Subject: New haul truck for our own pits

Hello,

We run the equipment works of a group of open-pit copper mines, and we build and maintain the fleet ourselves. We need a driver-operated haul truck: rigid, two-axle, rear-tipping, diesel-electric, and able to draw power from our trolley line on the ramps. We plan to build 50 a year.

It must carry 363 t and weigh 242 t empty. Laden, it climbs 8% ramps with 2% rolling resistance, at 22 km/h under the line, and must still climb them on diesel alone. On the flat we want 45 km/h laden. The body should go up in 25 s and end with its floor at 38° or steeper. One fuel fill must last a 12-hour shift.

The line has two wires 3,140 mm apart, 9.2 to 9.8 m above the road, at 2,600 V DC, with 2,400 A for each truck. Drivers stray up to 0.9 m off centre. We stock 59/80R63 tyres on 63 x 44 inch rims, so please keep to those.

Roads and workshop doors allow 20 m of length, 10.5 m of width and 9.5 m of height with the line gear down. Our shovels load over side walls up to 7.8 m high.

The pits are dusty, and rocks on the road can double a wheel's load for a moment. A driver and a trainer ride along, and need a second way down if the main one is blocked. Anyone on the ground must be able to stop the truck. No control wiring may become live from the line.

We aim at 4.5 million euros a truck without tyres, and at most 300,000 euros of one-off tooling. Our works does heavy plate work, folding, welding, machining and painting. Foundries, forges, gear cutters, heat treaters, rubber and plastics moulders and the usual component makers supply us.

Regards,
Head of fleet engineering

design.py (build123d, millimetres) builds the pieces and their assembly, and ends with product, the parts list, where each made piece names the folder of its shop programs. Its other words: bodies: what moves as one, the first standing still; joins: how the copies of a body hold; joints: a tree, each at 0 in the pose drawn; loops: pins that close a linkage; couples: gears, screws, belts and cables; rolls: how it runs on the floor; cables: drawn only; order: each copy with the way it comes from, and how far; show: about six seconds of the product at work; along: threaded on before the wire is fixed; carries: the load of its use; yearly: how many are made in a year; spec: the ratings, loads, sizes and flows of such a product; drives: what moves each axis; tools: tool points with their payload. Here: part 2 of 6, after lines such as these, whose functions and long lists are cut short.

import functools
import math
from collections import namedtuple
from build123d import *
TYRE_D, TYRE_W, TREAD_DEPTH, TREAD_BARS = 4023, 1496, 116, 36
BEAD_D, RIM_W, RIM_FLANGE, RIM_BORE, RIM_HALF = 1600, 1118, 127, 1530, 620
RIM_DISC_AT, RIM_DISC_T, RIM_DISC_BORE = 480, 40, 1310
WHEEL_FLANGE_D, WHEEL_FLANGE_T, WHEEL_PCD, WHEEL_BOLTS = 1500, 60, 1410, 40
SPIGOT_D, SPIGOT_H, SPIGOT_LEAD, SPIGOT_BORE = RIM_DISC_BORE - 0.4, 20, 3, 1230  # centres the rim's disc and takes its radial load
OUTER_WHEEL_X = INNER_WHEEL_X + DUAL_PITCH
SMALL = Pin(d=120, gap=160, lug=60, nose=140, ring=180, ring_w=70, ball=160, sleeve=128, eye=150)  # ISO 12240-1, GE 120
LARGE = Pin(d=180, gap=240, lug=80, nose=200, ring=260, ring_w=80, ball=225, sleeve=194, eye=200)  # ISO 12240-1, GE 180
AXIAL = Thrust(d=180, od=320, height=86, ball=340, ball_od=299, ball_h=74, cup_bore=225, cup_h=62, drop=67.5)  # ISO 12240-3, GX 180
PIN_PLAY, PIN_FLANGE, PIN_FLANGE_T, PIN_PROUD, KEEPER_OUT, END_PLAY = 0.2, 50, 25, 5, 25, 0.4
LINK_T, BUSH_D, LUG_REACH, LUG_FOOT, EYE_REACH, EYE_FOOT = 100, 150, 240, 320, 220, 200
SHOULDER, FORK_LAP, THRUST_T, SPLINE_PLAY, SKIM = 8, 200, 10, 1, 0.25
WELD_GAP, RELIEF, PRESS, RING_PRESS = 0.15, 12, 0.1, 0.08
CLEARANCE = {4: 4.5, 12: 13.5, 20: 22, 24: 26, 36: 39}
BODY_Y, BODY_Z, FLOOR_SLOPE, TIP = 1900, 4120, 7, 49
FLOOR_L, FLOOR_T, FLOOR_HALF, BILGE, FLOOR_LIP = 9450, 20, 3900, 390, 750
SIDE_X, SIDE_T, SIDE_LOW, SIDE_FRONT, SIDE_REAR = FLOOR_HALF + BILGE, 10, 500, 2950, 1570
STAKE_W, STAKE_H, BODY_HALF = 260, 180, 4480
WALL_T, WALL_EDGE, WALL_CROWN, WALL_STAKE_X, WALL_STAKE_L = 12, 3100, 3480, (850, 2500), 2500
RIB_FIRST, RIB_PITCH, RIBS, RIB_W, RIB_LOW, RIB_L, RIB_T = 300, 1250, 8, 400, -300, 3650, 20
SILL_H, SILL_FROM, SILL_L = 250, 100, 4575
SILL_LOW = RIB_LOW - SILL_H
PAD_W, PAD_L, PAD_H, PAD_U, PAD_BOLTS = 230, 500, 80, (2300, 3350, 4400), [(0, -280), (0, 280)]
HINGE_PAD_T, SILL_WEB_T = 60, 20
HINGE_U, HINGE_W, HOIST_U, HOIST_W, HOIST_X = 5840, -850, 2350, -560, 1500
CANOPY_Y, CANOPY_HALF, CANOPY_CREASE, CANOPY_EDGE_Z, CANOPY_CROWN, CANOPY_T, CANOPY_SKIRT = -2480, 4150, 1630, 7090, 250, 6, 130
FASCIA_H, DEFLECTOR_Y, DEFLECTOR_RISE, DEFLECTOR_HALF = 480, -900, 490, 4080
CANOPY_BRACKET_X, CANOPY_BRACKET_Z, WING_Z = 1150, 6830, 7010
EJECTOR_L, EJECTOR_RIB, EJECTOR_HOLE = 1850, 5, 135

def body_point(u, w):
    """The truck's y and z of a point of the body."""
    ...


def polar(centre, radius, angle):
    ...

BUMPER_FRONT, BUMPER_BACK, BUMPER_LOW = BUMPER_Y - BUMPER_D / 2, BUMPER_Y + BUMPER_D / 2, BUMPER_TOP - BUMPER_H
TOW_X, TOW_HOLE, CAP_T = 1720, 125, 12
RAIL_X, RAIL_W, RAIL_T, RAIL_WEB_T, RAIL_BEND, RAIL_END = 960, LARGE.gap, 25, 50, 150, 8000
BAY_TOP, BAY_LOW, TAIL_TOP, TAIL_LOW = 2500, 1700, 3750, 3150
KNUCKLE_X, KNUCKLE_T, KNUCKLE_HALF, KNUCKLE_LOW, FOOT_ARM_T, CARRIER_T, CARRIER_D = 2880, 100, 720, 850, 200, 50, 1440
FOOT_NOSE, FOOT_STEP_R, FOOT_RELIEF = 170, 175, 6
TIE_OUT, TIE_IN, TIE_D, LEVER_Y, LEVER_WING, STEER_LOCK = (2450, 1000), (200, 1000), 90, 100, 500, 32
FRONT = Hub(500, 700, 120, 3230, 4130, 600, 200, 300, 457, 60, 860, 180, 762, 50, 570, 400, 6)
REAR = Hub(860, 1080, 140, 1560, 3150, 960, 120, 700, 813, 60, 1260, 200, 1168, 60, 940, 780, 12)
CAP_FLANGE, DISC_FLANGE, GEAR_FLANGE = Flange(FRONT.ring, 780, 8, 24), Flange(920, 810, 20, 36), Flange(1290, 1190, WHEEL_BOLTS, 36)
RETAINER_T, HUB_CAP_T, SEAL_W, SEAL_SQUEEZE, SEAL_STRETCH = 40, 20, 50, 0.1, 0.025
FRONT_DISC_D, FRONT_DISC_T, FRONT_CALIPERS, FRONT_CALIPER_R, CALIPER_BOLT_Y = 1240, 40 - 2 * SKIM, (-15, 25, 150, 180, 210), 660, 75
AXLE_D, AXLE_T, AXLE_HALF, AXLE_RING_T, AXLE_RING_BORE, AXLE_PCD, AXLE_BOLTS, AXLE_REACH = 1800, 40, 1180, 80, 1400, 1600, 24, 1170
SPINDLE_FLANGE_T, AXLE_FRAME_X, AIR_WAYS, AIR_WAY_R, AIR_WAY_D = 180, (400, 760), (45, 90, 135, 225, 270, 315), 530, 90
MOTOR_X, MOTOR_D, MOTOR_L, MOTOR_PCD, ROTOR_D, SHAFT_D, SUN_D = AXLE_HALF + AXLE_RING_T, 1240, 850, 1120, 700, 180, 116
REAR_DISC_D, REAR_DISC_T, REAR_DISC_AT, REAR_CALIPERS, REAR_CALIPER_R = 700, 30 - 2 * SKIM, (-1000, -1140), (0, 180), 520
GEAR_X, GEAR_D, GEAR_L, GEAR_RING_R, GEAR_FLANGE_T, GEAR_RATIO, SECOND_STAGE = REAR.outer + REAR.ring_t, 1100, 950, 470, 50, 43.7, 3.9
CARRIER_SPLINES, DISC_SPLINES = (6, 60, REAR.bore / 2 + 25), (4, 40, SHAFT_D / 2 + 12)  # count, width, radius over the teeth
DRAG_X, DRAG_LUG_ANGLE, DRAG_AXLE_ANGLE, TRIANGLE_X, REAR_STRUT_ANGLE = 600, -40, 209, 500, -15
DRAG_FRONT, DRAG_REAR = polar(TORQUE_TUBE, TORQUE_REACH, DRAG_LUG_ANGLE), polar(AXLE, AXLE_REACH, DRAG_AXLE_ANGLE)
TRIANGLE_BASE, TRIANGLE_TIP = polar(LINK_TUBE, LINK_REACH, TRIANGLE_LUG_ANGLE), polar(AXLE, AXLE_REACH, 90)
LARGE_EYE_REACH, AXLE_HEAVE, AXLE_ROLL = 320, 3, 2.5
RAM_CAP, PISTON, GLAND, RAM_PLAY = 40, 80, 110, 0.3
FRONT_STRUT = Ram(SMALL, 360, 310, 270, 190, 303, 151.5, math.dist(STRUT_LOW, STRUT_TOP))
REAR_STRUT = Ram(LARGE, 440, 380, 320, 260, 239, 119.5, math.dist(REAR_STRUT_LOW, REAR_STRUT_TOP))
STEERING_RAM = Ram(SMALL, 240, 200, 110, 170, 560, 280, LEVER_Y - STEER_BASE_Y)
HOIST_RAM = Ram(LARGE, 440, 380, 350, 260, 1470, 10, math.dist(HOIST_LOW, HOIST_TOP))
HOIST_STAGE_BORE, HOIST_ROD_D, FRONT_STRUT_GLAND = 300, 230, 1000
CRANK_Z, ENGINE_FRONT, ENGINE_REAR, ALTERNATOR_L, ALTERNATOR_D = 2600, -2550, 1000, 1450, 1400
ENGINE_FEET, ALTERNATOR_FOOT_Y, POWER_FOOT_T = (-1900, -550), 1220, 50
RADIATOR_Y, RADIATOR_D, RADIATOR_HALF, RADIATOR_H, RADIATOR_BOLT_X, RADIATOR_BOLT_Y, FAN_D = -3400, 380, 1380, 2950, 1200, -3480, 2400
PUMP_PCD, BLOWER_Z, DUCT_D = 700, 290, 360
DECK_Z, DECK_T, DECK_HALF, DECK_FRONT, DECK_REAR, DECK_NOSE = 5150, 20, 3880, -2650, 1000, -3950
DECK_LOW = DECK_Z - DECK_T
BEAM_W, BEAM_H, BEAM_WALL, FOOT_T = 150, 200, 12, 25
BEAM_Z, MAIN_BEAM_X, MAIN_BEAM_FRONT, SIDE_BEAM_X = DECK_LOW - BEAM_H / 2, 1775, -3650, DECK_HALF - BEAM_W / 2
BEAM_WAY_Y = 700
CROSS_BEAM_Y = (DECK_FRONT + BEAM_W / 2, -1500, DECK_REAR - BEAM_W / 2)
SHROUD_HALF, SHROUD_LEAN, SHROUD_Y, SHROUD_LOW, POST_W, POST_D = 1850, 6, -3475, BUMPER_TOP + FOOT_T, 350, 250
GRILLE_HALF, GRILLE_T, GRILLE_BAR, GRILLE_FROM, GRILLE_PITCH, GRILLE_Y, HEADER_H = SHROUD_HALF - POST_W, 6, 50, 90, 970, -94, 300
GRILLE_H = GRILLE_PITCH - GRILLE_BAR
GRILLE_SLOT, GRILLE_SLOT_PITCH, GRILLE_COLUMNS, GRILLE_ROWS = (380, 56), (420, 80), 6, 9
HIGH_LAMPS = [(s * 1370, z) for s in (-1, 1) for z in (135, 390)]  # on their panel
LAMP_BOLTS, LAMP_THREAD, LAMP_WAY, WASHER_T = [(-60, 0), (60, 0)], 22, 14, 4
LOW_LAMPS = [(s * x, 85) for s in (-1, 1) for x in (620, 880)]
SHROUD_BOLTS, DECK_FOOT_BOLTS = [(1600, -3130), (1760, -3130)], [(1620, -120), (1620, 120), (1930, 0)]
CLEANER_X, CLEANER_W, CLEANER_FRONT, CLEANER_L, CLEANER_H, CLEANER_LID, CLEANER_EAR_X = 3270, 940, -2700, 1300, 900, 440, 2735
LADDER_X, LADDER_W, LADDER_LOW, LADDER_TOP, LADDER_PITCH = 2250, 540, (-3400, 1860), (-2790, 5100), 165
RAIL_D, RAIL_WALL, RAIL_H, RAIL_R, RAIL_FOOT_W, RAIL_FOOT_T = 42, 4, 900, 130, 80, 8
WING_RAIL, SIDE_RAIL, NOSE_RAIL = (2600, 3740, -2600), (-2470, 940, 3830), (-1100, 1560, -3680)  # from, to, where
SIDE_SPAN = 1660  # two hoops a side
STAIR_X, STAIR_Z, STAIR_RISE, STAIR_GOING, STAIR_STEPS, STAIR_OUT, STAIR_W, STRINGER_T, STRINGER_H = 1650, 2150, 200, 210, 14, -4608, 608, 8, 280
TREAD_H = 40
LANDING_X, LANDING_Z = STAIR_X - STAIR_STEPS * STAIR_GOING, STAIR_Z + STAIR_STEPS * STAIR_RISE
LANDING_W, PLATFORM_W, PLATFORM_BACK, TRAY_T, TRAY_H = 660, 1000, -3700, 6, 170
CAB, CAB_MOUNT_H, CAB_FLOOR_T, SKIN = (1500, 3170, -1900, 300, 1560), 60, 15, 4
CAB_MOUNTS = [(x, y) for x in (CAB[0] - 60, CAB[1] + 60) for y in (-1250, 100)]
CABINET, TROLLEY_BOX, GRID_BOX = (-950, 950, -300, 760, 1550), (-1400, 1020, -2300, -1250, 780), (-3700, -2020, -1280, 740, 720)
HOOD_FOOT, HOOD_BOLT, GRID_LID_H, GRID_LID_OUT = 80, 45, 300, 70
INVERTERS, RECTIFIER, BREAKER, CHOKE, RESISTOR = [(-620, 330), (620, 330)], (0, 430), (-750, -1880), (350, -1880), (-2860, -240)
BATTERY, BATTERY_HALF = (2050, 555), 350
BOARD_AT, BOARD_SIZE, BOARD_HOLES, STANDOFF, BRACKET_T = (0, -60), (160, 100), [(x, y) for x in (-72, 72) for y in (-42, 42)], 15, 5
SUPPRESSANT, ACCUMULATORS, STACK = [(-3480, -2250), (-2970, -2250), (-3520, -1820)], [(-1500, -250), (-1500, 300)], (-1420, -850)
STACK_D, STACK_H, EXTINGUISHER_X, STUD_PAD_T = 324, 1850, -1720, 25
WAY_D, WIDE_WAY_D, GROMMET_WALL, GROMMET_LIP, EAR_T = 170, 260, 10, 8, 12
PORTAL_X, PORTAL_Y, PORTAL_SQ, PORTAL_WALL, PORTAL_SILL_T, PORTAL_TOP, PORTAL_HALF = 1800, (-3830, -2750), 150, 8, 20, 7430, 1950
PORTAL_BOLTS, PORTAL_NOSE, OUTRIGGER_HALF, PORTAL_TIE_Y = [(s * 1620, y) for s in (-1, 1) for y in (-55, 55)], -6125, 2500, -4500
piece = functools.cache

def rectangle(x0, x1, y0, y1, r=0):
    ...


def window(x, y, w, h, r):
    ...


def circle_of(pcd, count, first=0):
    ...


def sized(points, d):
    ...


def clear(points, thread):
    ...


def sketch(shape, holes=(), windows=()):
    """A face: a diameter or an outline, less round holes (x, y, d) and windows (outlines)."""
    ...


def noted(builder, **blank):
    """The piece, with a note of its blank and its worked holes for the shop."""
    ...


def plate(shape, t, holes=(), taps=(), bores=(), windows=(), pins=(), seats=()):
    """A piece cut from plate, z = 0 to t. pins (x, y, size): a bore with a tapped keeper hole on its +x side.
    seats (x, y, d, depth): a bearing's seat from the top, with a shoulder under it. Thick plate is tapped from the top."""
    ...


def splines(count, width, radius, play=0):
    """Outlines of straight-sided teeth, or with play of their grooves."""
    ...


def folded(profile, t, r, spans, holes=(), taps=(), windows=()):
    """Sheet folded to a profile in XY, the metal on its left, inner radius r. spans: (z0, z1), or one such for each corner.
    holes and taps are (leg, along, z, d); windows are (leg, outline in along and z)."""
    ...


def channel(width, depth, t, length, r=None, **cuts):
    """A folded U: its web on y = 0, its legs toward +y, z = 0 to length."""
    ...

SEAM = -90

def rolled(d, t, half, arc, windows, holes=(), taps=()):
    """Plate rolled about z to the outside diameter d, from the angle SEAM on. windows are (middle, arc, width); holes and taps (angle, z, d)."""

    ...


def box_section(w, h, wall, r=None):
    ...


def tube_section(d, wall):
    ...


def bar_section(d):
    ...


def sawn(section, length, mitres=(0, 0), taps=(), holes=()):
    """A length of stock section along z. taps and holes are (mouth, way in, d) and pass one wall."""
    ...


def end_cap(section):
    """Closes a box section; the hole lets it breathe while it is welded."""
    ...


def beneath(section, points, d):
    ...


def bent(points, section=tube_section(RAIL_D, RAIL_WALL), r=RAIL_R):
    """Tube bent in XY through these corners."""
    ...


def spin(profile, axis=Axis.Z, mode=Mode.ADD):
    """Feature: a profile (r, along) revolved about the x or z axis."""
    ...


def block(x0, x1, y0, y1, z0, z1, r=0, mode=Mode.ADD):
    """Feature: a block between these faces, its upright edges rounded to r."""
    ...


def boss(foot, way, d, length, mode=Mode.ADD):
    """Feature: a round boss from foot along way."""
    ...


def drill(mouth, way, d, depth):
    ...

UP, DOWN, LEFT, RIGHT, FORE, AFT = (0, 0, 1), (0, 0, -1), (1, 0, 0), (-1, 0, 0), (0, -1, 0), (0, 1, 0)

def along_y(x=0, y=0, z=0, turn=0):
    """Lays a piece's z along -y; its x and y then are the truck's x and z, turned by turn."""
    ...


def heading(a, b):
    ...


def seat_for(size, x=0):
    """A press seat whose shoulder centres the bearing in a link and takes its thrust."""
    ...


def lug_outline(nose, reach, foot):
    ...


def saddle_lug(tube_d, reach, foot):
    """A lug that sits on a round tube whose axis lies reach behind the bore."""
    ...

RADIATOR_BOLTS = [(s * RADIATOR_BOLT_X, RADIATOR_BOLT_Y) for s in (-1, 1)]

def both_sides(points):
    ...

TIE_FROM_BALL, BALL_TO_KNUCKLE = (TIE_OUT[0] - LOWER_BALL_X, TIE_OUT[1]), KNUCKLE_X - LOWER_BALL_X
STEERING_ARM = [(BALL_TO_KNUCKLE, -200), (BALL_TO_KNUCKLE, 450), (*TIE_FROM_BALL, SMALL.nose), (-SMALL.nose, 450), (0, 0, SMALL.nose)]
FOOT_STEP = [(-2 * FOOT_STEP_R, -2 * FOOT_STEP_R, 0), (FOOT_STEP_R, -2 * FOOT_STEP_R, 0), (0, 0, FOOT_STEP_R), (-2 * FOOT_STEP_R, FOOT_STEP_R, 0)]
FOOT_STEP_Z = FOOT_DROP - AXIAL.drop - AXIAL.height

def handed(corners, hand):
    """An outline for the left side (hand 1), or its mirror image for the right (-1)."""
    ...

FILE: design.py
def foot_arm(hand):
    """Lies under them, and carries the wheel's load on a step for the thrust bearing, which is open toward the arm and relieved for the convex washer's swing."""
    blank = plate(handed([*STEERING_ARM[:-1], (0, 0, FOOT_NOSE)], hand), FOOT_ARM_T, bores=handed(sized([(0, 0), TIE_FROM_BALL], SMALL.d), hand))
    with BuildPart() as part:
        add(blank)
        extrude(Plane.XY.offset(FOOT_STEP_Z) * sketch(handed(FOOT_STEP, hand)), FOOT_ARM_T, dir=UP, mode=Mode.SUBTRACT)
        drill((0, 0, FOOT_STEP_Z), DOWN, AXIAL.cup_bore, FOOT_RELIEF)
    return noted(part, **blank.blank)


@piece
def make_foot_arm():
    return foot_arm(1)


@piece
def make_right_foot_arm():
    return foot_arm(-1)


def caliper_bolts(radius):
    return [(radius, s * CALIPER_BOLT_Y) for s in (-1, 1)]


def turned_by(points, angles):
    return [polar((0, 0), math.hypot(*p), heading((0, 0), p) + a) for a in angles for p in points]


SPEED_SENSOR, BRAKE_PORTS = polar((0, 0), 540, 50), [polar((0, 0), 560, a) for a in FRONT_CALIPERS[1::2]]


@piece
def make_caliper_carrier():
    return plate(CARRIER_D, CARRIER_T, holes=[(0, 0, FRONT.bore), *clear(turned_by(caliper_bolts(FRONT_CALIPER_R), FRONT_CALIPERS), 36), *sized(BRAKE_PORTS, 30)], taps=[(*SPEED_SENSOR, 12)])


@piece
def make_tie_rod():
    return sawn(bar_section(TIE_D), TIE_OUT[0] - TIE_IN[0] - 2 * EYE_REACH)


LEVER_PINS = [(0, LEVER_Y), *both_sides([(LEVER_WING, LEVER_Y), TIE_IN])]


@piece
def make_lever_plate():
    shape = sized([(-LEVER_WING, LEVER_Y), (LEVER_WING, LEVER_Y), TIE_IN, (-TIE_IN[0], TIE_IN[1])], SMALL.nose)
    return plate(shape, SMALL.lug, pins=[(x, y, SMALL) for x, y in LEVER_PINS])


@piece
def make_lever_spacer():
    return plate(window(0, 0, 420, 200, 30), SMALL.gap)


def spindle_collar(hub):
    return plate(hub.collar, hub.collar_t, holes=[(0, 0, hub.bore)])


def also(part, **notes):
    part.blank |= notes
    return part


def bolt_circle(flange):
    return circle_of(flange.pcd, flange.bolts)


def retainer_bolts(hub):
    return circle_of(hub.retainer_pcd, hub.retainer_bolts, 180 / hub.retainer_bolts)


def inner_seat(hub):
    """Ground over size for the inner cone, which goes on warm."""
    return also(plate(hub.bearing_d + PRESS, hub.bearing_w, holes=[(0, 0, hub.bore)]), seat=True)


def outer_seat(hub, **middle):
    """Ground over size for the outer cone, which the retainer's bolts draw on; the shims that set its play are left out"""
    return also(plate(hub.bearing_d + PRESS, hub.bearing_w, taps=sized(retainer_bolts(hub), 24), **middle), seat=True)


def hub_ring(hub, flange=None):
    """Ground under size for a cup, which is pressed in against the barrel."""
    return plate(flange.d if flange else hub.ring, hub.ring_t, bores=[(0, 0, hub.bearing_od - PRESS)], taps=sized(bolt_circle(flange), flange.thread) if flange else ())


def spigot(face):
    """The profile (r, z) of a rim's spigot on a flange's face, from its root to its tip."""
    r, tip = SPIGOT_D / 2, face + SPIGOT_H
    return [(r, face), (r, tip - SPIGOT_LEAD), (r - SPIGOT_LEAD, tip)]


def wheel_flange(hub):
    """Face and spigot are turned from one plate; the recess inside the spigot leaves room for the welds."""
    t, tip, bore, recess = WHEEL_FLANGE_T, WHEEL_FLANGE_T + SPIGOT_H, hub.barrel / 2 + WELD_GAP, SPIGOT_BORE / 2
    with BuildPart() as part:
        spin([(bore, 0), (WHEEL_FLANGE_D / 2, 0), (WHEEL_FLANGE_D / 2, t), *spigot(t), (recess, tip), (recess, t), (bore, t)])
        with PolarLocations(WHEEL_PCD / 2, WHEEL_BOLTS):
            Hole(36 / 2)
    return noted(part, kind="plate", t=tip, shape=WHEEL_FLANGE_D, holes=[(0, 0, 2 * bore)], taps=(), bores=(), windows=(), seats=())


def retainer(hub, holes=(), windows=()):
    return plate(hub.retainer, RETAINER_T, holes=[*holes, *clear(retainer_bolts(hub), 24)], windows=windows)


def between_bearings(hub):
    return hub.outer - hub.inner - hub.bearing_w


def taper_ring(hub, outer):
    """Cup, or cone with its rollers; z = 0 is the side toward the other bearing."""
    race, w = (hub.bearing_d + hub.bearing_od) / 4 + 7, hub.bearing_w
    with BuildPart() as part:
        if outer:
            spin([(race, 0), (hub.bearing_od / 2, 0), (hub.bearing_od / 2, w), (race + 20, w)])
        else:
            spin([(hub.bearing_d / 2, 0), (race - 0.3, 0), (race + 19.7, w), (hub.bearing_d / 2, w)])
    return part.part


def face_seal(hub):
    """Its toric rings are drawn free; the collar stretches them and the hub's bore squeezes them, by a fifth in all."""
    with BuildPart() as part:
        a, b = hub.collar / 2 * (1 - SEAL_STRETCH), hub.bearing_od / 2
        lip = b + SEAL_SQUEEZE * (b - a)
        spin([(a, 0), (b - 3, 0), (lip, 10), (lip, 20), (b - 12, SEAL_W / 2), (lip, 30), (lip, 40), (b - 3, SEAL_W), (a, SEAL_W)])
    return part.part


@piece
def make_front_spindle_collar():
    return spindle_collar(FRONT)


@piece
def make_front_inner_seat():
    return inner_seat(FRONT)


@piece
def make_front_spindle_seat():
    return outer_seat(FRONT, holes=[(0, 0, FRONT.bore)])


@piece
def make_front_spindle_tube():
    return sawn(tube_section(FRONT.spindle, FRONT.spindle_wall), between_bearings(FRONT))


@piece
def make_front_hub_ring():
    return hub_ring(FRONT, CAP_FLANGE)


@piece
def make_front_disc_ring():
    return hub_ring(FRONT, DISC_FLANGE)


@piece
def make_front_hub_barrel():
    return sawn(tube_section(FRONT.barrel, FRONT.barrel_wall), between_bearings(FRONT))


@piece
def make_front_wheel_flange():
    return wheel_flange(FRONT)


@piece
def make_front_retainer():
    return retainer(FRONT)


@piece
def make_front_bearing_cup():
    return taper_ring(FRONT, True)


@piece
def make_front_bearing_cone():
    return taper_ring(FRONT, False)


@piece
def make_front_face_seal():
    return face_seal(FRONT)


@piece
def make_rear_spindle_collar():
    return spindle_collar(REAR)


@piece
def make_rear_inner_seat():
    return inner_seat(REAR)


@piece
def make_rear_spindle_seat():
    """Its bore centres the final drive's carrier, and its grooves take the reaction torque."""
    return outer_seat(REAR, bores=[(0, 0, REAR.bore)], windows=splines(*CARRIER_SPLINES, SPLINE_PLAY))


@piece
def make_rear_spindle_tube():
    return sawn(tube_section(REAR.spindle, REAR.spindle_wall), between_bearings(REAR))


@piece
def make_rear_hub_ring():
    return hub_ring(REAR, GEAR_FLANGE)


@piece
def make_rear_seal_ring():
    return hub_ring(REAR)


@piece
def make_rear_hub_barrel():
    return sawn(tube_section(REAR.barrel, REAR.barrel_wall), between_bearings(REAR))


@piece
def make_rear_wheel_flange():
    return wheel_flange(REAR)


@piece
def make_rear_retainer():
    return retainer(REAR, [(0, 0, REAR.bore + 10)], splines(*CARRIER_SPLINES, 3 * SPLINE_PLAY))


@piece
def make_rear_bearing_cup():
    return taper_ring(REAR, True)


@piece
def make_rear_bearing_cone():
    return taper_ring(REAR, False)


@piece
def make_rear_face_seal():
    return face_seal(REAR)


@piece
def make_hub_cap():
    """Bedded on flange sealant; the oil is filled by the plug in its middle."""
    return plate(FRONT.ring, HUB_CAP_T, holes=clear(bolt_circle(CAP_FLANGE), 24), taps=[(0, 0, 20)])


@piece
def make_front_brake_disc():
    return also(plate(FRONT_DISC_D, FRONT_DISC_T, holes=[(0, 0, FRONT.bearing_od + 20), *clear(bolt_circle(DISC_FLANGE), 36)]), skim=SKIM)


@piece
def make_front_caliper():
    """Stands on its carrier at z = 0; the wheel's axis is the z axis."""
    disc = FRONT.inner + FRONT.bearing_w - FRONT.ring_t - FRONT_DISC_T - KNUCKLE_X - KNUCKLE_T - CARRIER_T
    with BuildPart() as part:
        block(490, 720, -135, 135, 0, 2 * disc + FRONT_DISC_T, 40)
        drill((0, 0, disc - 1), UP, FRONT_DISC_D + 12, FRONT_DISC_T + 2)
        for x, y in caliper_bolts(FRONT_CALIPER_R):
            drill((x, y, 0), UP, 36, 50)
    return part.part


@piece
def make_tyre():
    """Its section is a row of bands along the arcs of wall and crown"""
    r, seat, half, rim = TYRE_D / 2, BEAD_D / 2, TYRE_W / 2, RIM_W / 2
    heel, shoulder = (seat + RIM_FLANGE, rim), (r - 70, half - 100)
    wall, crown = Edge.make_three_point_arc(heel, (1480, half), shoulder), Edge.make_three_point_arc(shoulder, (r, 0), (shoulder[0], -shoulder[1]))
    outside = [(seat, rim), *(tuple(wall @ (k / 9))[:2] for k in range(9)), *(tuple(crown @ (k / 7))[:2] for k in range(3)), (r, (crown @ (3 / 7)).Y)]
    inside = [(r - 260, half - 230), (1600, half - 120), (1200, half - 140), (seat, rim - 130)]
    with BuildPart() as part:
        spin([*inside, *outside, *((x, -z) for x, z in [*inside, *outside][::-1])])
        grooves = []
        for s in (-1, 1):
            groove = Face(Wire.make_polygon([(r - TREAD_DEPTH, y, s * z) for y, z in [(-20, 90), (20, 90), (95, 420), (105, half), (15, half), (30, 420)]]))
            cutter = Solid.extrude(groove, (TREAD_DEPTH + 10, 0, 0))
            grooves += [Rot(0, 0, (k + (s > 0) / 2) * 360 / TREAD_BARS) * cutter for k in range(TREAD_BARS)]
        add(grooves, mode=Mode.SUBTRACT)
    return part.part


@piece
def make_rim():
    """Base, flanges, bead seat band and lock ring, with the bolting disc toward +z."""
    seat, bore, rim, lip, disc = BEAD_D / 2, RIM_BORE / 2, RIM_W / 2, BEAD_D / 2 + RIM_FLANGE, RIM_DISC_AT
    edge = [(bore, RIM_HALF - 20), (seat + 30, RIM_HALF - 20), (seat + 30, rim + 25), (lip - 50, rim + 25), (lip - 20, RIM_HALF), (lip, RIM_HALF - 10), (lip, rim), (seat, rim)]
    with BuildPart() as part:
        spin([*((r, -z) for r, z in edge), *edge[::-1], (bore, disc + RIM_DISC_T), (RIM_DISC_BORE / 2, disc + RIM_DISC_T), (RIM_DISC_BORE / 2, disc), (bore, disc)])
        with PolarLocations(WHEEL_PCD / 2, WHEEL_BOLTS):
            Hole(CLEARANCE[36] / 2)
    return part.part


# ================================================================ Rear axle and wheel drives
AXLE_WINDOWS = [(166, 26, 400), (202, 13, 420), (-10, 36, 560)]  # air inlet, cable way, service hatch: middle and arc in degrees, width; the boots that close the first two are left out
HATCH_ARC, HATCH_HALF, HATCH_T, HATCH_AT = 46, 360, 6, AXLE_WINDOWS[2][0]
HATCH_BOLTS = [(s * 20.5, z) for s in (-1, 1) for z in (-320, 320)]  # degrees from the hatch's middle, and across


@piece
def make_axle_shell():
    return rolled(AXLE_D, AXLE_T, AXLE_HALF, 360, AXLE_WINDOWS, taps=[(HATCH_AT + a, z, 20) for a, z in HATCH_BOLTS])


@piece
def make_axle_hatch():
    """Gives access to the brakes; shut, it sends the cooling air through the motors."""
    return rolled(AXLE_D + 2 * (HATCH_T + WELD_GAP), HATCH_T, HATCH_HALF, HATCH_ARC, (), holes=[(SEAM + HATCH_ARC / 2 + a, z, CLEARANCE[20]) for a, z in HATCH_BOLTS])


@piece
def make_axle_frame():
    """Keeps the shell round under the lugs."""
    return plate(AXLE_D - 2 * (AXLE_T + WELD_GAP), AXLE_T, holes=[(0, 0, AXLE_RING_BORE)])


@piece
def make_apex_gusset():
    return plate([(0, 0), (240, 0), (240, 20), (20, 120), (0, 120)], AXLE_T)


@piece
def make_axle_ring():
    return plate(AXLE_D, AXLE_RING_T, holes=[(0, 0, AXLE_RING_BORE)], taps=sized(circle_of(AXLE_PCD, AXLE_BOLTS), 36))


@piece
def make_axle_lug():
    return saddle_lug(AXLE_D, AXLE_REACH, 500)


MOTOR_TAPS, AIR_HOLES = circle_of(MOTOR_PCD, 8, 22.5), [polar((0, 0), AIR_WAY_R, a) for a in AIR_WAYS]


@piece
def make_spindle_flange():
    """The motor's cooling air leaves by six holes round the collar."""
    return plate(AXLE_D, SPINDLE_FLANGE_T, holes=[(0, 0, 400), *sized(AIR_HOLES, AIR_WAY_D), *clear(circle_of(AXLE_PCD, AXLE_BOLTS), 36), *clear(MOTOR_TAPS, 24)])


@piece
def make_drag_link():
    length = math.dist(DRAG_FRONT, DRAG_REAR)
    shape = [(0, 0, LARGE.eye), (450, -120), (length - 450, -120), (length, 0, LARGE.eye), (length - 450, 120), (450, 120)]
    return plate(shape, LINK_T, bores=sized([(0, 0), (length, 0)], LARGE.ring - RING_PRESS))


@piece
def make_triangle_link():
    length, half = TRIANGLE_TIP[0] - TRIANGLE_BASE[0] - 2 * LARGE_EYE_REACH, TRIANGLE_X + 110
    shape = [(-half, 0), (half, 0), (half, 120), (200, length), (-200, length), (-half, 120)]
    return plate(shape, LINK_T, windows=[[(-230, 300, 80), (230, 300, 80), (0, 900, 60)]])


MOTOR_BRAKE_TAPS = turned_by(caliper_bolts(REAR_CALIPER_R), REAR_CALIPERS)
SUN_SOCKET = 150


@piece
def make_wheel_motor_stator():
    """Its flange face is z = 0; frame, core and end shields, with axial air ducts."""
    r, gap, shaft = MOTOR_D / 2, ROTOR_D / 2 + 3, SHAFT_D / 2 + 0.1
    with BuildPart() as part:
        spin([(shaft, 0), (r, 0), (r, -80), (r - 30, -80), (r - 30, 80 - MOTOR_L), (r, 80 - MOTOR_L), (r, -MOTOR_L), (shaft, -MOTOR_L), (shaft, 60 - MOTOR_L), (gap, 60 - MOTOR_L), (gap, -60), (shaft, -60)])
        with Locations(*AIR_HOLES):
            Hole(AIR_WAY_D / 2)
        for x, y in MOTOR_TAPS:
            drill((x, y, 0), DOWN, 24, 55)
        for x, y in MOTOR_BRAKE_TAPS:
            drill((x, y, -MOTOR_L), UP, 24, 60)
    return part.part


def teeth(sizes, z0, z1):
    """Feature: straight-sided splines."""
    for tooth in splines(*sizes):
        extrude(Plane.XY.offset(z0) * sketch(tooth), z1 - z0, dir=UP)


@piece
def make_wheel_motor_rotor():
    r, shaft, low, high = ROTOR_D / 2, SHAFT_D / 2, 60.3 - MOTOR_L, -60.3
    with BuildPart() as part:
        spin([(0, -1190), (shaft, -1190), (shaft, low), (150, low), (150, low + 20), (r, low + 20), (r, high - 20), (150, high - 20), (150, high), (shaft, high), (shaft, SUN_SOCKET), (SUN_D / 2, SUN_SOCKET), (SUN_D / 2, 0), (0, 0)])
        teeth(DISC_SPLINES, -1190, REAR_DISC_AT[0] + 45)
    return part.part


@piece
def make_rear_brake_disc():
    """Pressed on the motor's shaft, and driven by its splines."""
    return also(plate(REAR_DISC_D, REAR_DISC_T, bores=[(0, 0, SHAFT_D - PRESS)], windows=splines(*DISC_SPLINES, SPLINE_PLAY)), skim=SKIM)


@piece
def make_rear_caliper():
    """Service and parking pistons for both discs; drawn in the motor's frame."""
    with BuildPart() as part:
        block(250, 460, -140, 140, -1200, -MOTOR_L, 40)
        block(420, 570, -110, 110, -MOTOR_L - 30, -MOTOR_L, 20)
        for z in REAR_DISC_AT:
            drill((0, 0, z - 1), UP, REAR_DISC_D + 12, REAR_DISC_T + 2)
        for x, y in caliper_bolts(REAR_CALIPER_R):
            drill((x, y, -MOTOR_L), DOWN, CLEARANCE[24], 30)
    return part.part


GEAR_WHEEL_FACE = OUTER_WHEEL_X - RIM_DISC_AT - RIM_DISC_T - GEAR_X
SECOND_SUN_R = GEAR_RING_R / SECOND_STAGE


@piece
def make_final_drive_housing():
    """Ring gears, cover and the outer wheel's flange and spigot; it turns with the hub, on which it is bedded on flange sealant."""
    r, flange, top = GEAR_D / 2, WHEEL_FLANGE_D / 2, GEAR_L
    with BuildPart() as part:
        spin([(GEAR_RING_R + 30, 0), (flange, 0), (flange, GEAR_WHEEL_FACE), *spigot(GEAR_WHEEL_FACE), (640, GEAR_WHEEL_FACE + SPIGOT_H), (640, GEAR_FLANGE_T), (r, GEAR_FLANGE_T), (r, top - 110), (r - 60, top - 60), (200, top - 60), (170, top), (0, top),
              (0, 760.5), (200, 760.5), (200, 820), (GEAR_RING_R, 820), (GEAR_RING_R, 80), (GEAR_RING_R + 30, 80)])
        with PolarLocations(GEAR_FLANGE.pcd / 2, GEAR_FLANGE.bolts):
            Hole(CLEARANCE[36] / 2)
        with PolarLocations(WHEEL_PCD / 2, WHEEL_BOLTS):
            Hole(18)
    return part.part


def planets(sun_r, count, z0, z1):
    """Feature: planet wheels at their pitch size, on pins from z0 - 10."""
    for x, y in circle_of(GEAR_RING_R + sun_r, count):
        boss((x, y, z0 - 10), UP, 150, 10)
        boss((x, y, z0), UP, GEAR_RING_R - sun_r - 1, z1 - z0)


@piece
def make_final_drive_carrier():
    """The second stage's planets stand still on a neck that is splined into the spindle."""
    neck = REAR.bore / 2
    with BuildPart() as part:
        spin([(neck - 70, -REAR.ring_t), (neck, -REAR.ring_t), (neck, 20), (440, 20), (440, 80), (SUN_D / 2 + 5, 80), (SUN_D / 2 + 5, 20), (neck - 70, 20)])
        teeth(CARRIER_SPLINES, -REAR.ring_t, 20)
        planets(SECOND_SUN_R, 4, 90, 440)
    return part.part


@piece
def make_final_drive_first_stage():
    """The first stage's planets and carrier, with the second stage's sun."""
    bore = SUN_D / 2 + 0.2
    with BuildPart() as part:
        spin([(bore, 80.3), (SECOND_SUN_R, 80.3), (SECOND_SUN_R, 470), (420, 470), (420, 530), (bore, 530)])
        planets(SUN_D / 2, 3, 540, 760)
    return part.part


@piece
def make_final_drive_sun_shaft():
    with BuildPart() as part:
        boss((0, 0, MOTOR_X - GEAR_X), UP, SUN_D, GEAR_X - MOTOR_X + 760)
    return part.part


# ================================================================ Cylinders: along x from the base pin, whose axis is z
def ram_eye(ram, x, toward, spherical):
    """Feature: an eye at x, with a neck of that length and direction."""
    r, t = (ram.pin.eye - 15, LINK_T) if spherical else (ram.pin.nose - 30, ram.pin.gap - END_PLAY)
    neck = min(0.7 * r, ram.rod / 2)
    ends = [(x, 0, r), (x + toward, -neck * math.copysign(1, toward)), (x + toward, neck * math.copysign(1, toward))]
    extrude(Plane.XY.offset(-t / 2) * sketch(ends, [(x, 0, ram.pin.ring - RING_PRESS if spherical else ram.pin.d)]), t, dir=UP)


def barrel(ram, gland=GLAND, spherical=False):
    floor = ram.neck + RAM_CAP
    roof = floor + ram.stroke + PISTON
    r, bore, mouth = ram.od / 2, ram.bore / 2, ram.rod / 2 + RAM_PLAY / 2
    with BuildPart() as part:
        spin([(0, ram.neck), (r - 15, ram.neck), (r, ram.neck + 15), (r, roof + gland), (mouth, roof + gland), (mouth, roof), (bore, roof), (bore, floor), (0, floor)], Axis.X)
        ram_eye(ram, 0, ram.neck + 5, spherical)
    return part.part


def piston_rod(ram, start, bore, rod, spherical=False):
    neck = ram.pin.nose + (50 if spherical else 25)
    with BuildPart() as part:
        piston = (bore - RAM_PLAY) / 2
        spin([(0, start), (piston, start), (piston, start + PISTON), (rod / 2, start + PISTON), (rod / 2, ram.length - neck), (0, ram.length - neck)], Axis.X)
        ram_eye(ram._replace(rod=rod), ram.length, -neck - 5, spherical)
    return part.part


def plain_rod(ram, spherical=False):
    return piston_rod(ram, ram.neck + RAM_CAP + ram.out, ram.bore, ram.rod, spherical)


@piece
def make_front_strut_barrel():
    return barrel(FRONT_STRUT, FRONT_STRUT_GLAND)


@piece
def make_front_strut_rod():
    return plain_rod(FRONT_STRUT)


@piece
def make_rear_strut_barrel():
    return barrel(REAR_STRUT, 2 * GLAND, spherical=True)


@piece
def make_rear_strut_rod():
    return plain_rod(REAR_STRUT, spherical=True)


@piece
def make_steering_cylinder_barrel():
    return barrel(STEERING_RAM)


@piece
def make_steering_cylinder_rod():
    return plain_rod(STEERING_RAM)


@piece
def make_hoist_cylinder_barrel():
    return barrel(HOIST_RAM, GLAND - 30)


HOIST_STAGE_AT = HOIST_RAM.neck + RAM_CAP + HOIST_RAM.out


@piece
def make_hoist_cylinder_stage():
    ram, start = HOIST_RAM, HOIST_STAGE_AT
    floor = start + 20
    roof = floor + ram.stroke + PISTON
    piston, bore, mouth = (ram.bore - RAM_PLAY) / 2, HOIST_STAGE_BORE / 2, (HOIST_ROD_D + RAM_PLAY) / 2
    with BuildPart() as part:
        spin([(60, start), (piston, start), (piston, start + PISTON), (ram.rod / 2, start + PISTON), (ram.rod / 2, roof + 80), (mouth, roof + 80), (mouth, roof), (bore, roof), (bore, floor), (60, floor)], Axis.X)
    return part.part


@piece
def make_hoist_cylinder_rod():
    return piston_rod(HOIST_RAM, HOIST_STAGE_AT + 20 + HOIST_RAM.out, HOIST_STAGE_BORE, HOIST_ROD_D)


# ================================================================ Power module, about the crankshaft's axis
def power_feet(ys):
    """Feature: a cross bearer at each y, with a foot on each rail."""
    low = BAY_TOP - CRANK_Z
    for y in ys:
        block(-RAIL_X - 90, RAIL_X + 90, y - 110, y + 110, low, low + POWER_FOOT_T, 20)
        for s in (-1, 1):
            drill((s * RAIL_X, y, low), UP, CLEARANCE[24], POWER_FOOT_T)


@piece
def make_engine():
    """Twenty cylinders in two banks at 90 degrees, with sump, turbochargers and an SAE 00 flywheel housing."""
    front, rear = ENGINE_FRONT + 200, ENGINE_REAR - 200
    half = [(380, -750), (430, -300), (480, -100), (480, 250), (760, 530), (470, 820), (200, 560), (200, 950)]
    with BuildPart() as part:
        extrude(Plane.XZ.offset(-rear) * sketch(half + [(-x, z) for x, z in half[::-1]]), rear - front, dir=FORE)
        for s in (-1, 1):
            for k in range(10):
                boss((s * 600, front + 220 + k * 300, 660), (s, 0, 1), 250, 130)
            for y in (-1500, 100):
                boss((s * 290, y, 1060), AFT, 400, 420)
        boss((0, rear, 0), AFT, 1000, ENGINE_REAR - rear)
        boss((0, front, 0), FORE, 600, front - ENGINE_FRONT)
        power_feet(ENGINE_FEET)
    return part.part


PUMP_BOLTS = circle_of(PUMP_PCD, 4, 45)


@piece
def make_alternator():
    tail = ENGINE_REAR + ALTERNATOR_L
    with BuildPart() as part:
        boss((0, ENGINE_REAR, 0), AFT, 1000, 120)
        boss((0, ENGINE_REAR + 120, 0), AFT, ALTERNATOR_D, ALTERNATOR_L - 320)
        boss((0, tail - 200, 0), AFT, 1000, 200)
        block(-350, 350, ENGINE_REAR + 150, ENGINE_REAR + 600, 500, 850, 20)
        power_feet([ALTERNATOR_FOOT_Y])
        for x, z in PUMP_BOLTS:
            drill((x, tail, z), FORE, 24, 60)
    return part.part


@piece
def make_pump_drive():
    """Splitter box on the alternator's tail with the hoist and steering pumps and the motors' blower; z = 0 is its flange."""
    with BuildPart() as part:
        boss((0, 0, 0), UP, 800, 30)
        boss((0, 0, 30), UP, 560, 220)
        for x in (-130, 130):
            boss((x, -90, 250), UP, 230, 450)
        boss((0, BLOWER_Z, 250), UP, DUCT_D + 20, 300)
        for x, y in PUMP_BOLTS:
            drill((x, y, 0), UP, CLEARANCE[24], 30)
    return part.part


@piece
def make_radiator():
    """Core with its tanks, fan ring and fan; stands on the bumper at z = 0."""
    back, hub = RADIATOR_Y + RADIATOR_D, RADIATOR_H / 2 + 100
    with BuildPart() as part:
        block(-RADIATOR_HALF, RADIATOR_HALF, RADIATOR_Y, back, 0, RADIATOR_H, 30)
        boss((0, back, hub), AFT, FAN_D + 40, 300)
        drill((0, back, hub), AFT, FAN_D, 300)
        boss((0, back, hub), AFT, 500, 380)
        for k in range(8):
            add(along_y(0, back + 160, hub, 45 * k) * Pos(680, 0) * Rot(25, 0, 0) * Solid.make_box(940, 380, 16, Plane((-470, -190, -8))))
        for x, y in RADIATOR_BOLTS:
            block(x - 80, x + 80, y - 50, RADIATOR_Y + 40, 0, FOOT_T)
            drill((x, y, 0), UP, CLEARANCE[20], FOOT_T)
    return part.part


# ================================================================ Dump body
SIDE_FACE = SIDE_X + SIDE_T
TOP_SLOPE = heading((0, SIDE_FRONT), (FLOOR_L, SIDE_REAR))
STAKE_U, RIB_U = (220, FLOOR_L - 220), [RIB_FIRST + k * RIB_PITCH for k in range(RIBS)]


def wall_y(z):
    """Where the front face of the body's front wall is at this height."""
    y0, z0 = body_point(-WALL_T, 0)
    return y0 - (z - z0) * math.tan(math.radians(FLOOR_SLOPE))


def stake_length(u):
    """From the side's lower edge to just under its top rail."""
    return round(SIDE_FRONT + (u + STAKE_W / 2) * math.tan(math.radians(TOP_SLOPE)) - STAKE_W - SIDE_LOW - 20, -1)


def crowned(half, z):
    """Three facets across the canopy, from left to right."""
    edge = z + CANOPY_CROWN * (CANOPY_HALF - half) / (CANOPY_HALF - CANOPY_CREASE)
    return [(half, edge), (CANOPY_CREASE, z + CANOPY_CROWN), (-CANOPY_CREASE, z + CANOPY_CROWN), (-half, edge)]


@piece
def make_floor_half():
    return folded([(0, -FLOOR_T), (FLOOR_HALF, -FLOOR_T), (SIDE_X, BILGE - FLOOR_T), (SIDE_X, FLOOR_LIP)], FLOOR_T, 200, (0, FLOOR_L))


@piece
def make_body_side():
    return plate([(0, SIDE_LOW), (FLOOR_L, SIDE_LOW), (FLOOR_L, SIDE_REAR), (0, SIDE_FRONT)], SIDE_T)


@piece
def make_front_wall():
    half = [(FLOOR_HALF, -60), (BODY_HALF, SIDE_LOW), (BODY_HALF, SIDE_FRONT + 20), (CANOPY_HALF, WALL_EDGE), (CANOPY_CREASE, WALL_CROWN)]
    return plate(half + [(-x, w) for x, w in half[::-1]], WALL_T)


@piece
def make_top_rail():
    return channel(STAKE_W, STAKE_H, SIDE_T, FLOOR_L + 40)


@piece
def make_belt_rail():
    return channel(STAKE_W, STAKE_H, SIDE_T, STAKE_U[1] - STAKE_U[0] - STAKE_W)


@piece
def make_front_stake():
    return channel(STAKE_W, STAKE_H, SIDE_T, stake_length(STAKE_U[0]))


@piece
def make_rear_stake():
    return channel(STAKE_W, STAKE_H, SIDE_T, stake_length(STAKE_U[1]))


@piece
def make_wall_stake():
    return channel(STAKE_W, STAKE_H, SIDE_T, WALL_STAKE_L)


RIB, SILL = box_section(RIB_W, -RIB_LOW - FLOOR_T, RIB_T), box_section(RAIL_W, SILL_H, 20)


@piece
def make_floor_rib():
    return sawn(RIB, RIB_L)


@piece
def make_rib_cap():
    return end_cap(RIB)


@piece
def make_body_sill():
    return sawn(SILL, SILL_L)


@piece
def make_sill_cap():
    return end_cap(SILL)


RIB_GAP, RIB_H = RIB_PITCH - RIB_W, -RIB_LOW - FLOOR_T


@piece
def make_sill_web():
    """Stands between two ribs, and makes one girder of sill and floor."""
    return plate(rectangle(0, RIB_GAP, 0, RIB_H), SILL_WEB_T)


@piece
def make_hinge_pad():
    return plate(window(0, 0, RAIL_W - 10, 760, 20), HINGE_PAD_T)


@piece
def make_hinge_eye():
    return plate(lug_outline(LARGE.eye, SILL_LOW - HINGE_PAD_T - HINGE_W, 660), LINK_T, seats=seat_for(LARGE))


@piece
def make_hoist_lug():
    """Spans from the second rib to the third."""
    reach, fore, aft = -FLOOR_T - HOIST_W, RIB_U[1] + RIB_W / 2 - HOIST_U, RIB_U[2] - RIB_W / 2 - HOIST_U
    return plate([(-reach, fore), (RIB_H - reach, fore), (0, 0, LARGE.nose), (RIB_H - reach, aft), (-reach, aft)], LARGE.lug, pins=[(0, 0, LARGE)])


@piece
def make_rock_ejector():
    """Hangs loosely on its pin between the dual tyres."""
    return plate([(0, 0, 130), (300, -60), (EJECTOR_L, 0, 45), (300, 60)], SMALL.lug, holes=[(0, 0, EJECTOR_HOLE)])


CANOPY_PROFILE = [(CANOPY_HALF, CANOPY_EDGE_Z - CANOPY_SKIRT), *crowned(CANOPY_HALF, CANOPY_EDGE_Z), (-CANOPY_HALF, CANOPY_EDGE_Z - CANOPY_SKIRT)]
CANOPY_SEAM = -500  # a butt weld, ground flush


@piece
def make_canopy_front_panel():
    return folded(CANOPY_PROFILE, CANOPY_T, 20, (-CANOPY_SEAM, -CANOPY_Y - CANOPY_T))


@piece
def make_canopy_rear_panel():
    return folded(CANOPY_PROFILE, CANOPY_T, 20, [(WELD_GAP - wall_y(max(z, CANOPY_EDGE_Z)), -CANOPY_SEAM) for _, z in CANOPY_PROFILE])


@piece
def make_fascia():
    low = CANOPY_EDGE_Z - 20
    return plate(crowned(CANOPY_HALF, low)[::-1] + crowned(CANOPY_HALF, low + FASCIA_H), CANOPY_T)


DEFLECTOR_FOOT = (CANOPY_Y + CANOPY_T, CANOPY_EDGE_Z + FASCIA_H - 24)

DEFLECTOR_SLOPE = heading((DEFLECTOR_FOOT[0], 0), (DEFLECTOR_Y, DEFLECTOR_RISE))


@piece
def make_deflector():
    """Slopes up from the fascia to its back plate; z runs down the slope."""
    c, s = math.cos(math.radians(DEFLECTOR_SLOPE)), math.sin(math.radians(DEFLECTOR_SLOPE))
    length, facets = (DEFLECTOR_Y - DEFLECTOR_FOOT[0]) / c, crowned(DEFLECTOR_HALF, 0)
    spans = [(CANOPY_T * s / c + WELD_GAP - z * s - length, -z * s - WELD_GAP) for _, z in facets]
    return folded([(x, z * c) for x, z in facets], CANOPY_T, 20, spans)


@piece
def make_deflector_back():
    return plate(crowned(DEFLECTOR_HALF, CANOPY_EDGE_Z)[::-1] + crowned(DEFLECTOR_HALF, DEFLECTOR_FOOT[1] + DEFLECTOR_RISE + 4), CANOPY_T)


@piece
def make_deflector_cheek():
    (y, z), low = DEFLECTOR_FOOT, crowned(DEFLECTOR_HALF, CANOPY_EDGE_Z)[0][1]
    return plate([(y, low), (DEFLECTOR_Y + CANOPY_T, low), (DEFLECTOR_Y + CANOPY_T, z + DEFLECTOR_RISE + 10), (y, z + 10)], CANOPY_T)


@piece
def make_canopy_bracket():
    top = CANOPY_EDGE_Z + CANOPY_CROWN - CANOPY_T
    return plate([(CANOPY_Y + 200, top), (CANOPY_Y + 200, top - 80), (900, CANOPY_BRACKET_Z), (wall_y(6000), 6000), (wall_y(top), top)], 15)


@piece
def make_canopy_wing():
    return plate([(CANOPY_HALF, CANOPY_Y + 100), (CANOPY_HALF + 20, CANOPY_Y + 100), (BODY_HALF, wall_y(WING_Z + CANOPY_T)), (CANOPY_HALF, wall_y(WING_Z + CANOPY_T))], CANOPY_T)


@piece
def make_body_pad():
    """Rubber bonded to a steel plate."""
    with BuildPart() as part:
        extrude(sketch(window(0, 0, PAD_W, PAD_L + 120, 20), clear(PAD_BOLTS, 20)), 20, dir=UP)
        block(-PAD_W / 2, PAD_W / 2, -PAD_L / 2, PAD_L / 2, 20, PAD_H, 30)
    return part.part


# ================================================================ Shroud, grille and decks
BEAM = box_section(BEAM_W, BEAM_H, BEAM_WALL)
LEAN = math.radians(SHROUD_LEAN)
SMALL_SQUARE = box_section(50, 50, 5)


def shroud_y(z):
    """Where the front face of the shroud's posts is at this height."""
    return SHROUD_Y - POST_D / 2 / math.cos(LEAN) - (z - SHROUD_LOW) * math.tan(LEAN)


def hood_bolts(box):
    x0, x1, y0, y1, _ = box
    return [(x, y) for x in (x0 - HOOD_BOLT, x1 + HOOD_BOLT) for y in (y0 + 120, y1 - 120)]


def unit_bolts(centre, reach):
    return [(centre[0], centre[1] + s * reach) for s in (-1, 1)]


GRID_BOLTS = [(x, y) for x in (GRID_BOX[0] + 150, GRID_BOX[1] - 150) for y in (GRID_BOX[2] - HOOD_BOLT, GRID_BOX[3] + HOOD_BOLT)]
MODULE_REACH, LINE_UNIT_REACH, RESISTOR_REACH, VESSEL_REACH = 280, 300, 800, 190
BOARD_BOLTS = [(BOARD_AT[0] + s * 70, BOARD_AT[1] + 60) for s in (-1, 1)]
UNIT_BOLTS = [
    *(p for c in (*INVERTERS, RECTIFIER, BATTERY) for p in unit_bolts(c, MODULE_REACH)),
    *(p for c in (BREAKER, CHOKE) for p in unit_bolts(c, LINE_UNIT_REACH)),
    *unit_bolts(RESISTOR, RESISTOR_REACH),
    *(p for c in SUPPRESSANT + ACCUMULATORS for p in unit_bolts(c, VESSEL_REACH)),
]
HOOD_BOLTS = hood_bolts(CABINET) + hood_bolts(TROLLEY_BOX) + GRID_BOLTS
SILL_BOLTS = [(x, at + y) for at in PORTAL_Y for x, y in PORTAL_BOLTS]
WAYS = dict(phases=(190, 660), coolant=(-190, 660), left_motor=(620, -130), right_motor=(-620, -130), signals=(-260, -150), line=(350, -1380), link=(200, -130))
WAYS |= dict(chopper=(-810, -130), grid=(-2860, -1180), cab=(2280, -1700), oil=(-1250, 25))
DECK_WAYS = {name: (*at, WAY_D) for name, at in WAYS.items()} | {"battery": (1450, 650, WIDE_WAY_D)}


@piece
def make_deck_plate():
    half = [(SHROUD_HALF, DECK_NOSE), (SHROUD_HALF, DECK_FRONT), (DECK_HALF, DECK_FRONT), (DECK_HALF, DECK_REAR)]
    taps = sized(UNIT_BOLTS + HOOD_BOLTS + SILL_BOLTS + CAB_MOUNTS, 20) + sized(BOARD_BOLTS, 12)
    return plate(half + [(-x, y) for x, y in half[::-1]], DECK_T, holes=[*DECK_WAYS.values(), (*STACK, STACK_D - 20)], taps=taps)


@piece
def make_main_beam():
    return sawn(BEAM, DECK_REAR - MAIN_BEAM_FRONT)


@piece
def make_side_beam():
    return sawn(BEAM, DECK_REAR - DECK_FRONT, taps=beneath(BEAM, [(0, DECK_REAR - y) for y in CROSS_BEAM_Y[:2]], 12), holes=beneath(BEAM, [(0, DECK_REAR - BEAM_WAY_Y)], 20))


@piece
def make_cross_beam():
    return sawn(BEAM, 2 * MAIN_BEAM_X - BEAM_W)


@piece
def make_outrigger():
    start = MAIN_BEAM_X + BEAM_W / 2
    return sawn(BEAM, DECK_HALF - BEAM_W - start, taps=beneath(BEAM, [(0, CLEANER_EAR_X - start)], 12))


@piece
def make_beam_cap():
    return plate(window(0, 0, BEAM_W, BEAM_H, 2 * BEAM_WALL), CAP_T, taps=[(0, 0, 12)])


@piece
def make_deck_foot():
    return plate(rectangle(1560, 1990, -180, 180, 20), FOOT_T, holes=clear(DECK_FOOT_BOLTS, 20))


@piece
def make_shroud_foot():
    return plate(rectangle(GRILLE_HALF - 20, SHROUD_HALF + 40, BUMPER_FRONT, BUMPER_BACK - 20, 20), FOOT_T, holes=clear(SHROUD_BOLTS, 20))


@piece
def make_shroud_post():
    return sawn(box_section(POST_D, POST_W, 10), (DECK_LOW - SHROUD_LOW) / math.cos(LEAN), (-SHROUD_LEAN, -SHROUD_LEAN))


@piece
def make_shroud_header():
    return sawn(box_section(POST_D, HEADER_H, 10), 2 * GRILLE_HALF)


@piece
def make_shroud_side():
    return plate([(shroud_y(SHROUD_LOW) + 40, SHROUD_LOW), (BUMPER_BACK - 40, SHROUD_LOW), (DECK_FRONT - 20, DECK_LOW - BEAM_H), (DECK_FRONT - 20, DECK_LOW), (shroud_y(DECK_LOW) + 40, DECK_LOW)], 10)


@piece
def make_grille_bar():
    return sawn(box_section(GRILLE_BAR, GRILLE_BAR, 4), 2 * GRILLE_HALF)


def lamp_bolts(lamps):
    return [(x + dx, y + dy) for x, y in lamps for dx, dy in LAMP_BOLTS]


def grille_panel(lamps):
    slots = [window((i - (GRILLE_COLUMNS - 1) / 2) * GRILLE_SLOT_PITCH[0], GRILLE_H - 80 - j * GRILLE_SLOT_PITCH[1], *GRILLE_SLOT, 0) for i in range(GRILLE_COLUMNS) for j in range(GRILLE_ROWS)]
    return plate(rectangle(-GRILLE_HALF, GRILLE_HALF, 0, GRILLE_H), GRILLE_T, windows=slots, holes=clear(lamp_bolts(lamps), 12) + sized(lamps, LAMP_WAY))


@piece
def make_lower_grille():
    return grille_panel(LOW_LAMPS)


@piece
def make_middle_grille():
    return grille_panel([])


@piece
def make_upper_grille():
    return grille_panel(HIGH_LAMPS)


@piece
def make_cleaner_guard():
    return plate([(DECK_FRONT, 3950), (DECK_FRONT + 350, 3950), (-1450, 4700), (-1450, DECK_LOW - 40), (DECK_FRONT, DECK_LOW - 40)], 8)


@piece
def make_mudguard():
    return folded([(DECK_REAR + SKIN, DECK_LOW - 30), (DECK_REAR + SKIN, DECK_LOW - BEAM_H - 40), (1330, 4600), (1400, 4150)][::-1], SKIN, 12, (0, 1300))


def ladder(width, length, pitch, rung, depth, t, holes=()):
    """Stiles and rungs from one folded sheet."""
    count = int((length - 2 * rung) // pitch)
    gaps = [(1, window(width / 2, length - rung - (k + 0.5) * pitch, width - 130, pitch - rung, 12)) for k in range(count)]
    return channel(width, depth, t, length, windows=gaps, holes=holes)


@piece
def make_side_ladder():
    return ladder(LADDER_W, round(math.dist(LADDER_LOW, LADDER_TOP), -1), LADDER_PITCH, 50, 120, 6)


@piece
def make_ladder_stay():
    return sawn(SMALL_SQUARE, LADDER_X - LADDER_W / 2 - SHROUD_HALF - 10)


def hoop(span, height=RAIL_H):
    return bent([(0, 0), (0, height), (span, height), (span, 0)])


def knee_rail(span):
    return sawn(tube_section(34, RAIL_WALL), span - RAIL_D)


def span_of(rail):
    return rail[1] - rail[0]


PLATFORM_RAIL, LANDING_RAIL, LADDER_RAIL = PLATFORM_BACK - STAIR_OUT - 120, LANDING_W - 120, 2900


def rail_foot(rail):
    return plate(rectangle(rail[0] - 35, rail[1] + 35, -RAIL_FOOT_W / 2, RAIL_FOOT_W / 2, 10), RAIL_FOOT_T)


@piece
def make_wing_rail_foot():
    """Wide and long enough to carry a mirror's post too."""
    return plate(rectangle(WING_RAIL[0] - 40, DECK_HALF - 5, -RAIL_FOOT_W / 2, RAIL_FOOT_W, 10), RAIL_FOOT_T)


@piece
def make_side_rail_foot():
    return rail_foot(SIDE_RAIL)


@piece
def make_nose_rail_foot():
    return rail_foot(NOSE_RAIL)


@piece
def make_wing_handrail():
    return hoop(span_of(WING_RAIL))


@piece
def make_wing_knee_rail():
    return knee_rail(span_of(WING_RAIL))


@piece
def make_side_handrail():
    return hoop(SIDE_SPAN)


@piece
def make_side_knee_rail():
    return knee_rail(SIDE_SPAN)


@piece
def make_nose_handrail():
    return hoop(span_of(NOSE_RAIL))


@piece
def make_nose_knee_rail():
    return knee_rail(span_of(NOSE_RAIL))


@piece
def make_platform_handrail():
    return hoop(PLATFORM_RAIL)


@piece
def make_platform_knee_rail():
    return knee_rail(PLATFORM_RAIL)


@piece
def make_landing_handrail():
    return hoop(LANDING_RAIL)


@piece
def make_ladder_handrail():
    return hoop(LADDER_RAIL, 240)


STAIR_SLOPE = STAIR_RISE / STAIR_GOING


@piece
def make_stair_handrail():
    """Its legs lie against the stringer; the origin is the foot of the stair."""
    low, high = -120, LANDING_X - STAIR_X + 160
    return bent([(x, -x * STAIR_SLOPE + z) for x, z in [(low, -60), (low, RAIL_H), (high, RAIL_H), (high, -60)]], r=100)


@piece
def make_stair_stanchion():
    return sawn(tube_section(RAIL_D, RAIL_WALL), RAIL_H + 60 - RAIL_D / 2 * math.hypot(1, STAIR_SLOPE), (0, math.degrees(math.atan(-STAIR_SLOPE))))


@piece
def make_gate_rail():
    return bent([(0, 0), (150, 0), (500, 230), (150, 680), (0, 680)], tube_section(34, RAIL_WALL), 100)


@piece
def make_stringer():
    run, rise = LANDING_X - STAIR_X, LANDING_Z - STAIR_Z
    return plate([(0, -STRINGER_H / 2), (0, STRINGER_H / 2), (run, rise + STRINGER_H / 2), (run, rise - STRINGER_H / 2)], STRINGER_T)


@piece
def make_stair_tread():
    return sawn(box_section(200, TREAD_H, 3), STAIR_W - 2 * STRINGER_T)


@piece
def make_landing():
    return channel(LANDING_W, TRAY_H, TRAY_T, STAIR_W + 40)


@piece
def make_platform():
    return channel(PLATFORM_W, TRAY_H, TRAY_T, PLATFORM_BACK - STAIR_OUT)


def tray_bracket(top, drop):
    return plate([(STAIR_OUT + 40, top), (STAIR_OUT + 40, top - 60), (shroud_y(top - drop), top - drop), (shroud_y(top), top)], 20)
